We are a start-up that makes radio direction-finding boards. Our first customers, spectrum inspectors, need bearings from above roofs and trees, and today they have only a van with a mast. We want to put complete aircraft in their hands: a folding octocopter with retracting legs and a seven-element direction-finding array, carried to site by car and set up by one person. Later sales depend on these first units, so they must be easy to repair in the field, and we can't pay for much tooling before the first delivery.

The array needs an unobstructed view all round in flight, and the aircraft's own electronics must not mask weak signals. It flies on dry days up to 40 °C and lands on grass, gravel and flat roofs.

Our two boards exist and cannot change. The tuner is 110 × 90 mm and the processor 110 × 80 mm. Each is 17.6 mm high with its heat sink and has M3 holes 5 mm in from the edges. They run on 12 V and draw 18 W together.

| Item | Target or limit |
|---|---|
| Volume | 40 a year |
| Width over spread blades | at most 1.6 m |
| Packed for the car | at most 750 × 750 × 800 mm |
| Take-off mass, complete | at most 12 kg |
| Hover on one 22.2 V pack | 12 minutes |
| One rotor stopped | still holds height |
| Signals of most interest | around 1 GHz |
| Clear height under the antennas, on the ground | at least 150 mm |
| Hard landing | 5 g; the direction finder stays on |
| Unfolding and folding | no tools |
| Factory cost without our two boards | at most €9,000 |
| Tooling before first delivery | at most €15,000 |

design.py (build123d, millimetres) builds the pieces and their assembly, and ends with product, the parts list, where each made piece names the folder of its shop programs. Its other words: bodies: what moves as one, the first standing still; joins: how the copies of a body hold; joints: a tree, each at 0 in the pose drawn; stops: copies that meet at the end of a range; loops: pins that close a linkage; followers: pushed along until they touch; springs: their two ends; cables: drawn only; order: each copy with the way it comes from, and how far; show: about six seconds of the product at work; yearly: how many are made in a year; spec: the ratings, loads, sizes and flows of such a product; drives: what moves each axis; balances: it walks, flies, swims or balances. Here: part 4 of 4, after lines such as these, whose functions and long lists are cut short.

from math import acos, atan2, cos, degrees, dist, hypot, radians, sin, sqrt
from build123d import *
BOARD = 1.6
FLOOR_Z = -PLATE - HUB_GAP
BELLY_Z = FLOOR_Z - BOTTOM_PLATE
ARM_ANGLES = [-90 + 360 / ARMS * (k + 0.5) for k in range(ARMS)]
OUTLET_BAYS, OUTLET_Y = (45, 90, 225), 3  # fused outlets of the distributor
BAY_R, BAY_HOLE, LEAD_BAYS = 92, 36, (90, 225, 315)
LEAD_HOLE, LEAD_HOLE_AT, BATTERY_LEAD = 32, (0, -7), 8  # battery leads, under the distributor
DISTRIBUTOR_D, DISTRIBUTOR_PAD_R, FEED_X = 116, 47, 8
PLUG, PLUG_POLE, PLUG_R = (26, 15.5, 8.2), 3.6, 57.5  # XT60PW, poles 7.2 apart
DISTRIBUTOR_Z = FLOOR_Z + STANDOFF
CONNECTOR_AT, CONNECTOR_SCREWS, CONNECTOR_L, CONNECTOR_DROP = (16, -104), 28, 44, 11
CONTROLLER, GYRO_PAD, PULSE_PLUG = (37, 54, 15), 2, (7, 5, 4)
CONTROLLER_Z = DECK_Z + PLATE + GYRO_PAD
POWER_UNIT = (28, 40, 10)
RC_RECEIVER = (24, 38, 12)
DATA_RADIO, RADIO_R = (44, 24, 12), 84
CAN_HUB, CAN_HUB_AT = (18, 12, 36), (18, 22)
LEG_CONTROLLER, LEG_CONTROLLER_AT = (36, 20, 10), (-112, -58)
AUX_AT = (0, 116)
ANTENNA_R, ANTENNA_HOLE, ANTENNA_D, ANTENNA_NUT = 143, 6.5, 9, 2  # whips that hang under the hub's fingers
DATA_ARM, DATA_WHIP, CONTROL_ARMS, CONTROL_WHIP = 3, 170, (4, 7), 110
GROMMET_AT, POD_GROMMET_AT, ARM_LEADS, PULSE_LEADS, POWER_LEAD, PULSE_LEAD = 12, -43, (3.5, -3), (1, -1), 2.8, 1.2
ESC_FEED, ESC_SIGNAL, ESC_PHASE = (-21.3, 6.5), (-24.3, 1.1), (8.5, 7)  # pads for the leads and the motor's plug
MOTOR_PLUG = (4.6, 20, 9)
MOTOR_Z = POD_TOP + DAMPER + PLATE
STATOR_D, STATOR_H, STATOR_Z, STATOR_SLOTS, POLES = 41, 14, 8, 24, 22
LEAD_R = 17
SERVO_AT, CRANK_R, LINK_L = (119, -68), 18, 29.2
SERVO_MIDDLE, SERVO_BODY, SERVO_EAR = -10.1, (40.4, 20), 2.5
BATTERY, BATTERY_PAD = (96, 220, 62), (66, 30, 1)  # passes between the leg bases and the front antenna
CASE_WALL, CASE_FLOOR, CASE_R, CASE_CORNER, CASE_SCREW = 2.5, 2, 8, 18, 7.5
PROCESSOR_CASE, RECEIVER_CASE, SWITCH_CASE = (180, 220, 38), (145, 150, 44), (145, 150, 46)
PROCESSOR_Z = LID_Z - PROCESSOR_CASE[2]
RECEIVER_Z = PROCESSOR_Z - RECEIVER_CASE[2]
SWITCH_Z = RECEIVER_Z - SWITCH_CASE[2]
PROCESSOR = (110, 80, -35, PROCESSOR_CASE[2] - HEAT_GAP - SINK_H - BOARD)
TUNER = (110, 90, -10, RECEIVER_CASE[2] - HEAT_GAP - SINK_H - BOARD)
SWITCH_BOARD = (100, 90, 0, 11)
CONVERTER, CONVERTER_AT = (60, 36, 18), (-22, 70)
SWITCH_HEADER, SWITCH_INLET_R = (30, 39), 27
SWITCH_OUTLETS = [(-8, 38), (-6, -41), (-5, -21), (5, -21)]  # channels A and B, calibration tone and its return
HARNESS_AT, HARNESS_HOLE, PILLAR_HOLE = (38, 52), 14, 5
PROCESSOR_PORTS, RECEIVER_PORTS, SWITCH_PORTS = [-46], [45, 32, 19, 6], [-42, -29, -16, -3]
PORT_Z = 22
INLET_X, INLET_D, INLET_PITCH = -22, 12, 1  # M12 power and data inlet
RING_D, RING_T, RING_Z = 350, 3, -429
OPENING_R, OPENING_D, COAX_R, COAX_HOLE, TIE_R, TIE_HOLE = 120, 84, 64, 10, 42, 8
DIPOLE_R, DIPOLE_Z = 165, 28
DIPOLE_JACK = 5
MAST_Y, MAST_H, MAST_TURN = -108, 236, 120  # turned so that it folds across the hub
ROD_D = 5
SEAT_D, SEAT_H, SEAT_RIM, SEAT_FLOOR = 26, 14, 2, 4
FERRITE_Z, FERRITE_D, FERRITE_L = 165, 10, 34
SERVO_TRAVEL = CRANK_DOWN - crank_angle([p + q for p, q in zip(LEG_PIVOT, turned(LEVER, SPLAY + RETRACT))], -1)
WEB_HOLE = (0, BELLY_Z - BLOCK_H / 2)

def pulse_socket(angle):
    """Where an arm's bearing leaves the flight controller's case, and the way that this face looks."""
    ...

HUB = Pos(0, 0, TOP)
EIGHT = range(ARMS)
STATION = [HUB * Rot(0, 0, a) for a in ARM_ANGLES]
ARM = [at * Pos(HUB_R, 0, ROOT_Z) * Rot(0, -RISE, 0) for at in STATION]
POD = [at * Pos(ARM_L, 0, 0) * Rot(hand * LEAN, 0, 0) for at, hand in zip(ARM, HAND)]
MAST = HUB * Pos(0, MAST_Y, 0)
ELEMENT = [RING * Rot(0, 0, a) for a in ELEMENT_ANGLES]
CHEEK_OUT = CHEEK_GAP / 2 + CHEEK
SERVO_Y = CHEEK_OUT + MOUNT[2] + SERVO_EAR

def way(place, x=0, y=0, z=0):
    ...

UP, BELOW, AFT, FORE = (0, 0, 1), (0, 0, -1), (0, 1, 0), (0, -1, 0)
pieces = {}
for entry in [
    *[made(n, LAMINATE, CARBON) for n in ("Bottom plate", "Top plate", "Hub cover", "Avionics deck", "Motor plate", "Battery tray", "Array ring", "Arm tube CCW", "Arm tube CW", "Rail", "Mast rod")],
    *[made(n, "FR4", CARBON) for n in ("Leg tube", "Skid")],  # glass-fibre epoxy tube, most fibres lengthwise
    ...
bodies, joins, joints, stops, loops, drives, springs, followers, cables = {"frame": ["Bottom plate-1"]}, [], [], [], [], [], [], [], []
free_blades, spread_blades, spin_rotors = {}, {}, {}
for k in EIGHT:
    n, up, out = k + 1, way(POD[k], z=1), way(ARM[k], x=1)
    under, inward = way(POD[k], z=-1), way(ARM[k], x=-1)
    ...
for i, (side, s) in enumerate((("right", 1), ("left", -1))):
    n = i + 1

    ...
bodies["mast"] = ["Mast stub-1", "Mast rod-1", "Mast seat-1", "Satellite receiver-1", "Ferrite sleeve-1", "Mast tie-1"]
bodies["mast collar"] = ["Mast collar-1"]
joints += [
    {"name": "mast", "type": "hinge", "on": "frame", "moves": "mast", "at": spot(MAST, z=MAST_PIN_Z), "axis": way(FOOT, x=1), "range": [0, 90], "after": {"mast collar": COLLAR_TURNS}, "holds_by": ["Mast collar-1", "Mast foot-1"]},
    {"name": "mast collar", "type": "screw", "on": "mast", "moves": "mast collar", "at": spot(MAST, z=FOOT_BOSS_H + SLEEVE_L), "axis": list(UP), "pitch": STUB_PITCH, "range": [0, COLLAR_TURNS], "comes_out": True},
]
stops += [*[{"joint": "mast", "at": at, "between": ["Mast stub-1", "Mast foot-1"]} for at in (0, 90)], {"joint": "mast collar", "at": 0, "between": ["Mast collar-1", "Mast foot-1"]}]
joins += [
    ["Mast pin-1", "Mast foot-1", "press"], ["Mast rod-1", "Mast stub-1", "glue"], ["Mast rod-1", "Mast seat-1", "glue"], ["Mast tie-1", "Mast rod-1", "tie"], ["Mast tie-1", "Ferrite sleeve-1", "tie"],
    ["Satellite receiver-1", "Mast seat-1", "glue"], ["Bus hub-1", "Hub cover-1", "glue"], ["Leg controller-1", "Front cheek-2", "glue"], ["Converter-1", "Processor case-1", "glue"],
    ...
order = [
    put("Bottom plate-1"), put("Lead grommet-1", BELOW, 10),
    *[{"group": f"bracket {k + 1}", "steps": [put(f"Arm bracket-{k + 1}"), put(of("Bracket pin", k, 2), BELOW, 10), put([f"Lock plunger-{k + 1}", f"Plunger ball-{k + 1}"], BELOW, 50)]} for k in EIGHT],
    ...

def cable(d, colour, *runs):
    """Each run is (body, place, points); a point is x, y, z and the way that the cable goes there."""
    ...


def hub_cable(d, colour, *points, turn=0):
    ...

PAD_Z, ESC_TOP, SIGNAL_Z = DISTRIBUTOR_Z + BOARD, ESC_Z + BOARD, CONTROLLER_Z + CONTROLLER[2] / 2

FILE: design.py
for k in EIGHT:
    arm = f"arm {k + 1}"
    for s, colour in ((1, "red"), (-1, "black")):
        cable(POWER_LEAD, colour,
              ("frame", STATION[k], [(PLUG_R + PLUG[0] / 2, s * PLUG_POLE, PAD_Z + PLUG[2] / 2, 1, 0, 0), (109, s * 37, -7, 1, 0, 0), (150, s * 3.5, -23, 1, 0, 0)]),
              (arm, ARM[k], [(GROMMET_AT + x, s * ARM_LEADS[0], ARM_LEADS[1], 1, 0, 0) for x in (-3, 3)]),
              (arm, POD[k], [*[(POD_GROMMET_AT + x, s * ARM_LEADS[0], ARM_LEADS[1], 1, 0, 0) for x in (-3, 3)], (-31, s * 4.3, -4.2, 1, s * 0.15, -0.25), (ESC_FEED[0], s * ESC_FEED[1], ESC_TOP + 1.4, 1, s * 0.2, -0.4)]))
    for s, colour in ((1, "orange"), (-1, "brown")):
        y, z = s * PULSE_LEADS[0], PULSE_LEADS[1]
        cable(PULSE_LEAD, colour,
              ("frame", HUB * Pos(0, 0, CONTROLLER_Z) * pulse_socket(ARM_ANGLES[k]), [(PULSE_PLUG[0], y, 0, 1, 0, 0)]),
              ("frame", STATION[k], [(70, y, -12, 1, 0, 0), (100, y, -38, 1, 0, 0), (128, y, -8, 1, 0, 0), (154, y, -19.5, 1, 0, 0)]),
              (arm, ARM[k], [(GROMMET_AT + x, y, z, 1, 0, 0) for x in (-3, 3)]),
              (arm, POD[k], [*[(POD_GROMMET_AT + x, y, z, 1, 0, 0) for x in (-3, 3)], (-31, y, -3, 1, 0, -0.5), (ESC_SIGNAL[0], s * ESC_SIGNAL[1], ESC_TOP + 0.6, 1, 0, -1)]))
    for s in (-1, 0, 1):
        z = -3.5 - 2.9 * s
        cable(POWER_LEAD, "black", (arm, POD[k], [(ESC_PHASE[0] + MOTOR_PLUG[0] / 2, s * ESC_PHASE[1], z, 1, 0, 0), (21, s * 4 + 6, z, 0, 1, 0), (11 + 2 * s, 18, z, -1, 0.2, 0),
                                                  (3.2 * s, LEAD_R + 0.5, MOTOR_Z - 1, 0, 0, 1), (3 * s, LEAD_R, MOTOR_Z + STATOR_Z - 2.5, 0, 0, 1)]))

for s, colour in ((1, "red"), (-1, "black")):
    x, z = CONNECTOR_AT[0] + s * FEED_X, BELLY_Z - CONNECTOR_DROP
    hub_cable(BATTERY_LEAD, colour, (x, -BATTERY[1] / 2, -116, 0, -1, 0), (x, -126, -116, 0, -1, 0), (x, -156, -86, 0, 0, 1), (x, CONNECTOR_AT[1] - CONNECTOR_L / 2, z, 0, 1, 0))
    hub_cable(BATTERY_LEAD, colour, (x, CONNECTOR_AT[1] + CONNECTOR_L / 2, z, 0, 1, 0), (s * FEED_X, -28, z - 6, 0, 1, 0), (s * FEED_X, 0, DISTRIBUTOR_Z, 0, 0, 1))
    y = s * OUTLET_Y
    hub_cable(2, colour, (DISTRIBUTOR_PAD_R, y, PAD_Z + 1, 1, 0, 0), (BAY_R - POWER_UNIT[0] / 2, y, FLOOR_Z + 6, 1, 0, 0), turn=OUTLET_BAYS[0])
    hub_cable(2, colour, (DISTRIBUTOR_PAD_R, y, PAD_Z + 1, 1, 0, 0), (88, y, BELLY_Z + 1, 1, 0, -0.7), (AUX_AT[1] - 11, y, BELLY_Z - 5, 1, 0, 0), turn=OUTLET_BAYS[1])
    cable(2, colour, ("frame", HUB * Rot(0, 0, OUTLET_BAYS[2]), [(DISTRIBUTOR_PAD_R, y, PAD_Z + 1, 1, 0, 0), (88, y, BELLY_Z, 0.5, 0, -1)]),
          ("frame", HUB, [(-85, -68 + y, -70, -1, 0, 0), (LEG_CONTROLLER_AT[0] + y, -CHEEK_OUT - LEG_CONTROLLER[2], LEG_CONTROLLER_AT[1], 0, 1, 0)]))

hub_cable(2.5, "black", (BAY_R - 6, 0, FLOOR_Z + POWER_UNIT[2], 0, 0, 1), (66, 0, -12, -1, 0, 0), (26.2, 0, SIGNAL_Z, -1, 0, 0), turn=45)
hub_cable(2, "black", (BAY_R - 6, 0, FLOOR_Z + RC_RECEIVER[2], 0, 0, 1), (66, 0, -12, -1, 0, 0), (26.2, 0, SIGNAL_Z, -1, 0, 0), turn=135)
hub_cable(2, "black", (RADIO_R - 4, 0, FLOOR_Z + DATA_RADIO[2], 0, 0, 1), (60, 0, -12, -1, 0, 0), (CONTROLLER[1] / 2, 0, SIGNAL_Z, -1, 0, 0), turn=-90)
for start, bay, arm_no, radius in ((RADIO_R + DATA_RADIO[1] / 2, -90, DATA_ARM, 116), *[(BAY_R + RC_RECEIVER[0] / 2, 135, k, 120) for k in CONTROL_ARMS]):  # antenna leads, round the hub's floor
    end, z = ARM_ANGLES[arm_no], FLOOR_Z + 6
    hand = 1 if end > bay else -1
    bearings = [bay + hand * a for a in range(10, int(abs(end - bay)) - 5, 20)]
    cable(1.8, "black", ("frame", HUB * Rot(0, 0, bay), [(start, 3 * hand, z, 1, 0, 0)]), *[("frame", HUB * Rot(0, 0, a), [(radius, 0, z, 0, hand, 0)]) for a in bearings],
          ("frame", STATION[arm_no], [(ANTENNA_R - 2.5, 0, z - 1, 1, 0, 0)]))
cable(1.5, "orange", ("frame", HUB * Rot(0, 0, 225), [(26.2, 0, SIGNAL_Z, 1, 0, 0), (70, 0, -14, 1, 0, -0.3), (96, 0, BELLY_Z, 0.2, 0, -1)]),
      ("frame", HUB, [(-90, -76, -74, -1, 0, 0), (LEG_CONTROLLER_AT[0] - 9, -CHEEK_OUT - LEG_CONTROLLER[2], LEG_CONTROLLER_AT[1], 0, 1, 0)]))
lead_y, servo_back = -CHEEK_OUT - 6, SERVO_Y + 21
for z, colour in ((-1.5, "brown"), (0, "red"), (1.5, "orange")):  # return, supply and pulse of each servo
    hub_cable(1.4, colour, (LEG_CONTROLLER_AT[0] - LEG_CONTROLLER[0] / 2, lead_y, z - 58, -1, 0, 0), (-167, 0, z - 60, 0, 1, 0), (-167, servo_back - 18, z - 65, 0, 1, 0),
              (-SERVO_AT[0] - 30.3, servo_back, z + SERVO_AT[1], 1, 0, 0))
    hub_cable(1.4, colour, (LEG_CONTROLLER_AT[0] + LEG_CONTROLLER[0] / 2, lead_y, z - 64, 1, 0, 0), (-50, lead_y, z - 68, 1, 0, 0), (-20, lead_y, z - 72, 1, 0, 0), (0, -8, z - 68, 0, 1, 0.3),
              *[(WEB_HOLE[0], y, z + WEB_HOLE[1], 0, 1, 0) for y in (6, 22)], (50, servo_back, z - 70, 1, 0, 0), (SERVO_AT[0] + SERVO_MIDDLE, servo_back, z - 70, 1, 0, 0))
hub_cable(3.5, "black", (CAN_HUB_AT[0], CAN_HUB_AT[1] - CAN_HUB[1] / 2, 6, 0, -1, 0), (40, -3, 4, 1, 0, 0), (81, 0, 5, 1, 0, 0), (89, 0, -3, 0, 0, -1), (81, 0, -12, -1, 0, 0), (CONTROLLER[0] / 2, 0, SIGNAL_Z, -1, 0, 0))
ferrite_x = (ROD_D + FERRITE_D) / 2
cable(3.5, "black", ("mast", MAST, [(SEAT_D / 2 + 3, 0, MAST_H, 0, 0, -1), (ferrite_x, 0, FERRITE_Z + FERRITE_L + 4, 0, 0, -1), (ferrite_x, 0, FERRITE_Z - 4, 0, 0, -1)]),
      ("frame", HUB, [(*CAN_HUB_AT, CAN_HUB[2], 0, 0, -1)]))

inlet_y, inlet_z = PROCESSOR_CASE[1] / 2, PROCESSOR_Z + PORT_Z
hub_cable(5, "black", (*AUX_AT[:1], AUX_AT[1] + 11, BELLY_Z - 4.5, 0, 1, 0), (-6, 165, -88, 0, 0, -1), (-16, 162, -150, 0, 0, -1), (INLET_X - 2, inlet_y + 14, inlet_z, 0, -1, 0))
hub_cable(2.5, "black", (0, CONTROLLER[1] / 2, SIGNAL_Z, 0, 1, 0), (0, 110, -14, 0, 1, 0), (0, 172, -80, 0, 0, -1), (-9, 169, -150, 0, 0, -1), (INLET_X + 3, inlet_y + 14, inlet_z, 0, -1, 0))
hub_cable(3, "red", (INLET_X, inlet_y - CASE_WALL - 2, inlet_z, 0, -1, 0), (INLET_X, CONVERTER_AT[1], PROCESSOR_Z + CASE_FLOOR + CONVERTER[2] + 1.5, 0, -1, 0))
processor_back, tuner_back, tuner_front = PROCESSOR[2] + PROCESSOR[1] / 2 - 10, TUNER[2] + TUNER[1] / 2 - 10, TUNER[2] - TUNER[1] / 2 + 10
converter_side, processor_z, tuner_z = CONVERTER_AT[0] + CONVERTER[0] / 2, PROCESSOR_Z + PROCESSOR[3] + BOARD + 6, RECEIVER_Z + TUNER[3] + BOARD + 6

hub_cable(2.5, "black", (INLET_X + 3, inlet_y - CASE_WALL - 2, inlet_z, 0, -1, 0), (-14, CONVERTER_AT[1], processor_z, 0, -1, 0), (-12, processor_back, processor_z, 0, -1, 0))  # serial lead
hub_cable(3, "red", (CONVERTER_AT[0], CONVERTER_AT[1] - CONVERTER[1] / 2, PROCESSOR_Z + 12, 0, -1, 0), (-24, processor_back, processor_z, 0, -1, 0))
hub_cable(2.5, "red", (converter_side, 60, PROCESSOR_Z + 17, 1, 0, 0), (HARNESS_AT[0] - 2.5, HARNESS_AT[1], PROCESSOR_Z + 1, 0, 0, -1), (24, tuner_back, tuner_z, 0, -1, 0))
hub_cable(2.5, "grey", (30, processor_back, processor_z, 0, 1, 0), (HARNESS_AT[0] + 1, HARNESS_AT[1] - 2, PROCESSOR_Z + 1, 0, 0, -1), (38, tuner_back, tuner_z, 0, -1, 0))
hub_cable(3, "grey", (38, processor_back, processor_z, 0, 1, 0), (HARNESS_AT[0] + 1.5, HARNESS_AT[1] + 2, PROCESSOR_Z + 1, 0, 0, -1), (*HARNESS_AT, RECEIVER_Z + 1, 0, 0, -1),
          (*SWITCH_HEADER, SWITCH_Z + SWITCH_BOARD[3] + BOARD, 0, 0, -1))
hub_cable(2, "white", (PROCESSOR_PORTS[0], CASE_WALL + 2 - inlet_y, inlet_z, 0, 1, 0), (-38, processor_back - PROCESSOR[1] + 20, processor_z, 0, 1, 0))
face, switch_top = -SWITCH_CASE[1] / 2, SWITCH_Z + SWITCH_BOARD[3] + BOARD
for j, (x0, x1, outlet) in enumerate(zip(SWITCH_PORTS, RECEIVER_PORTS, SWITCH_OUTLETS)):  # two channels, the calibration tone and its return to the tuner's level detector
    z0, z1, sag = SWITCH_Z + PORT_Z, RECEIVER_Z + PORT_Z, 34 - 5 * j
    hub_cable(2, "white", (*outlet, switch_top + 1, 0, -1, 0.6), ((x0 + outlet[0]) / 2, (face + outlet[1]) / 2, z0 + 3, (x0 - outlet[0]) / 30, -1, 0), (x0, face + CASE_WALL + 2, z0, 0, -1, 0))
    loop = [(x0 + 14, face - 38, z0 - sag / 2, 1, 0, -1), (x1 - 6, face - 40, z0 - sag, 1, 0, 0), (x1 + 12, face - 40, z0 + 6, -0.1, 0, 1)]
    if x0 == SWITCH_PORTS[-1]:  # the innermost ports lie almost above each other, and their lead rises in one bow
        loop = [((x0 + x1) / 2, face - 38, (z0 + z1) / 2, 0, 0, 1)]
    hub_cable(3, "green" if j < 2 else "white", (x0, face - 14, z0, 0, -1, 0), *loop, (x1, face - 14, z1, 0, 1, 0))
    hub_cable(2, "white", (x1, face + CASE_WALL + 2, z1, 0, 1, 0), (min(x1, 42), tuner_front, tuner_z, 0, 1, 0))
for place in ELEMENT:
    rise = switch_top - RING_Z
    cable(1.8, "black", ("frame", place, [(DIPOLE_R + DIPOLE_JACK - 20, BOARD / 2 + 5, DIPOLE_Z, -1, 0, 0), (105, 0, 2.5, -1, 0, 0), (80, 0, 2.5, -1, 0, 0), (COAX_R, 0, -RING_T / 2, -1, 0, -0.6), (38, 0, -12, -1, 0, 0),
                                          (16, 0, -12, -1, 0, 0), (4.5, 0, 0, 0, 0, 1), (4.5, 0, rise, 0, 0, 1), (13, 0, rise + 9, 1, 0, 0), (SWITCH_INLET_R, 0, rise + 1, 1, 0, -0.7)]))

product = {
    "name": "Octocopter with direction-finding antenna",
    "yearly": 40,
    "pieces": pieces, "bodies": bodies, "joins": joins, "joints": joints, "stops": stops, "loops": loops, "springs": springs, "followers": followers, "drives": drives,
    "balances": True,
    "cables": cables,
    "order": order,
    "show": [
        {"move": free_blades, "seconds": 0.8},
        {"move": spread_blades, "seconds": 1},
        {"move": spin_rotors, "seconds": 1.2, "steady": True},
        {"move": {**{j: 2.5 * v for j, v in spin_rotors.items()}, "right servo": round(SERVO_TRAVEL, 1), "left servo": round(SERVO_TRAVEL, 1)}, "seconds": 1.8, "steady": True},
        {"move": {**{j: 4 * v for j, v in spin_rotors.items()}, "right servo": 0, "left servo": 0}, "seconds": 1.8, "steady": True},
    ],
    "spec": {"grams": 11700, "volts": 22.2, "watts": 2050, "run_hours": 0.2,
             "loads": [{"on": "Motor base-1", "newtons": 25, "way": way(POD[0], z=1)},  # one rotor's full thrust
                       {"on": "Case lid-1", "newtons": 130, "way": list(BELOW)}]},  # the direction finder in a 5 g landing
}
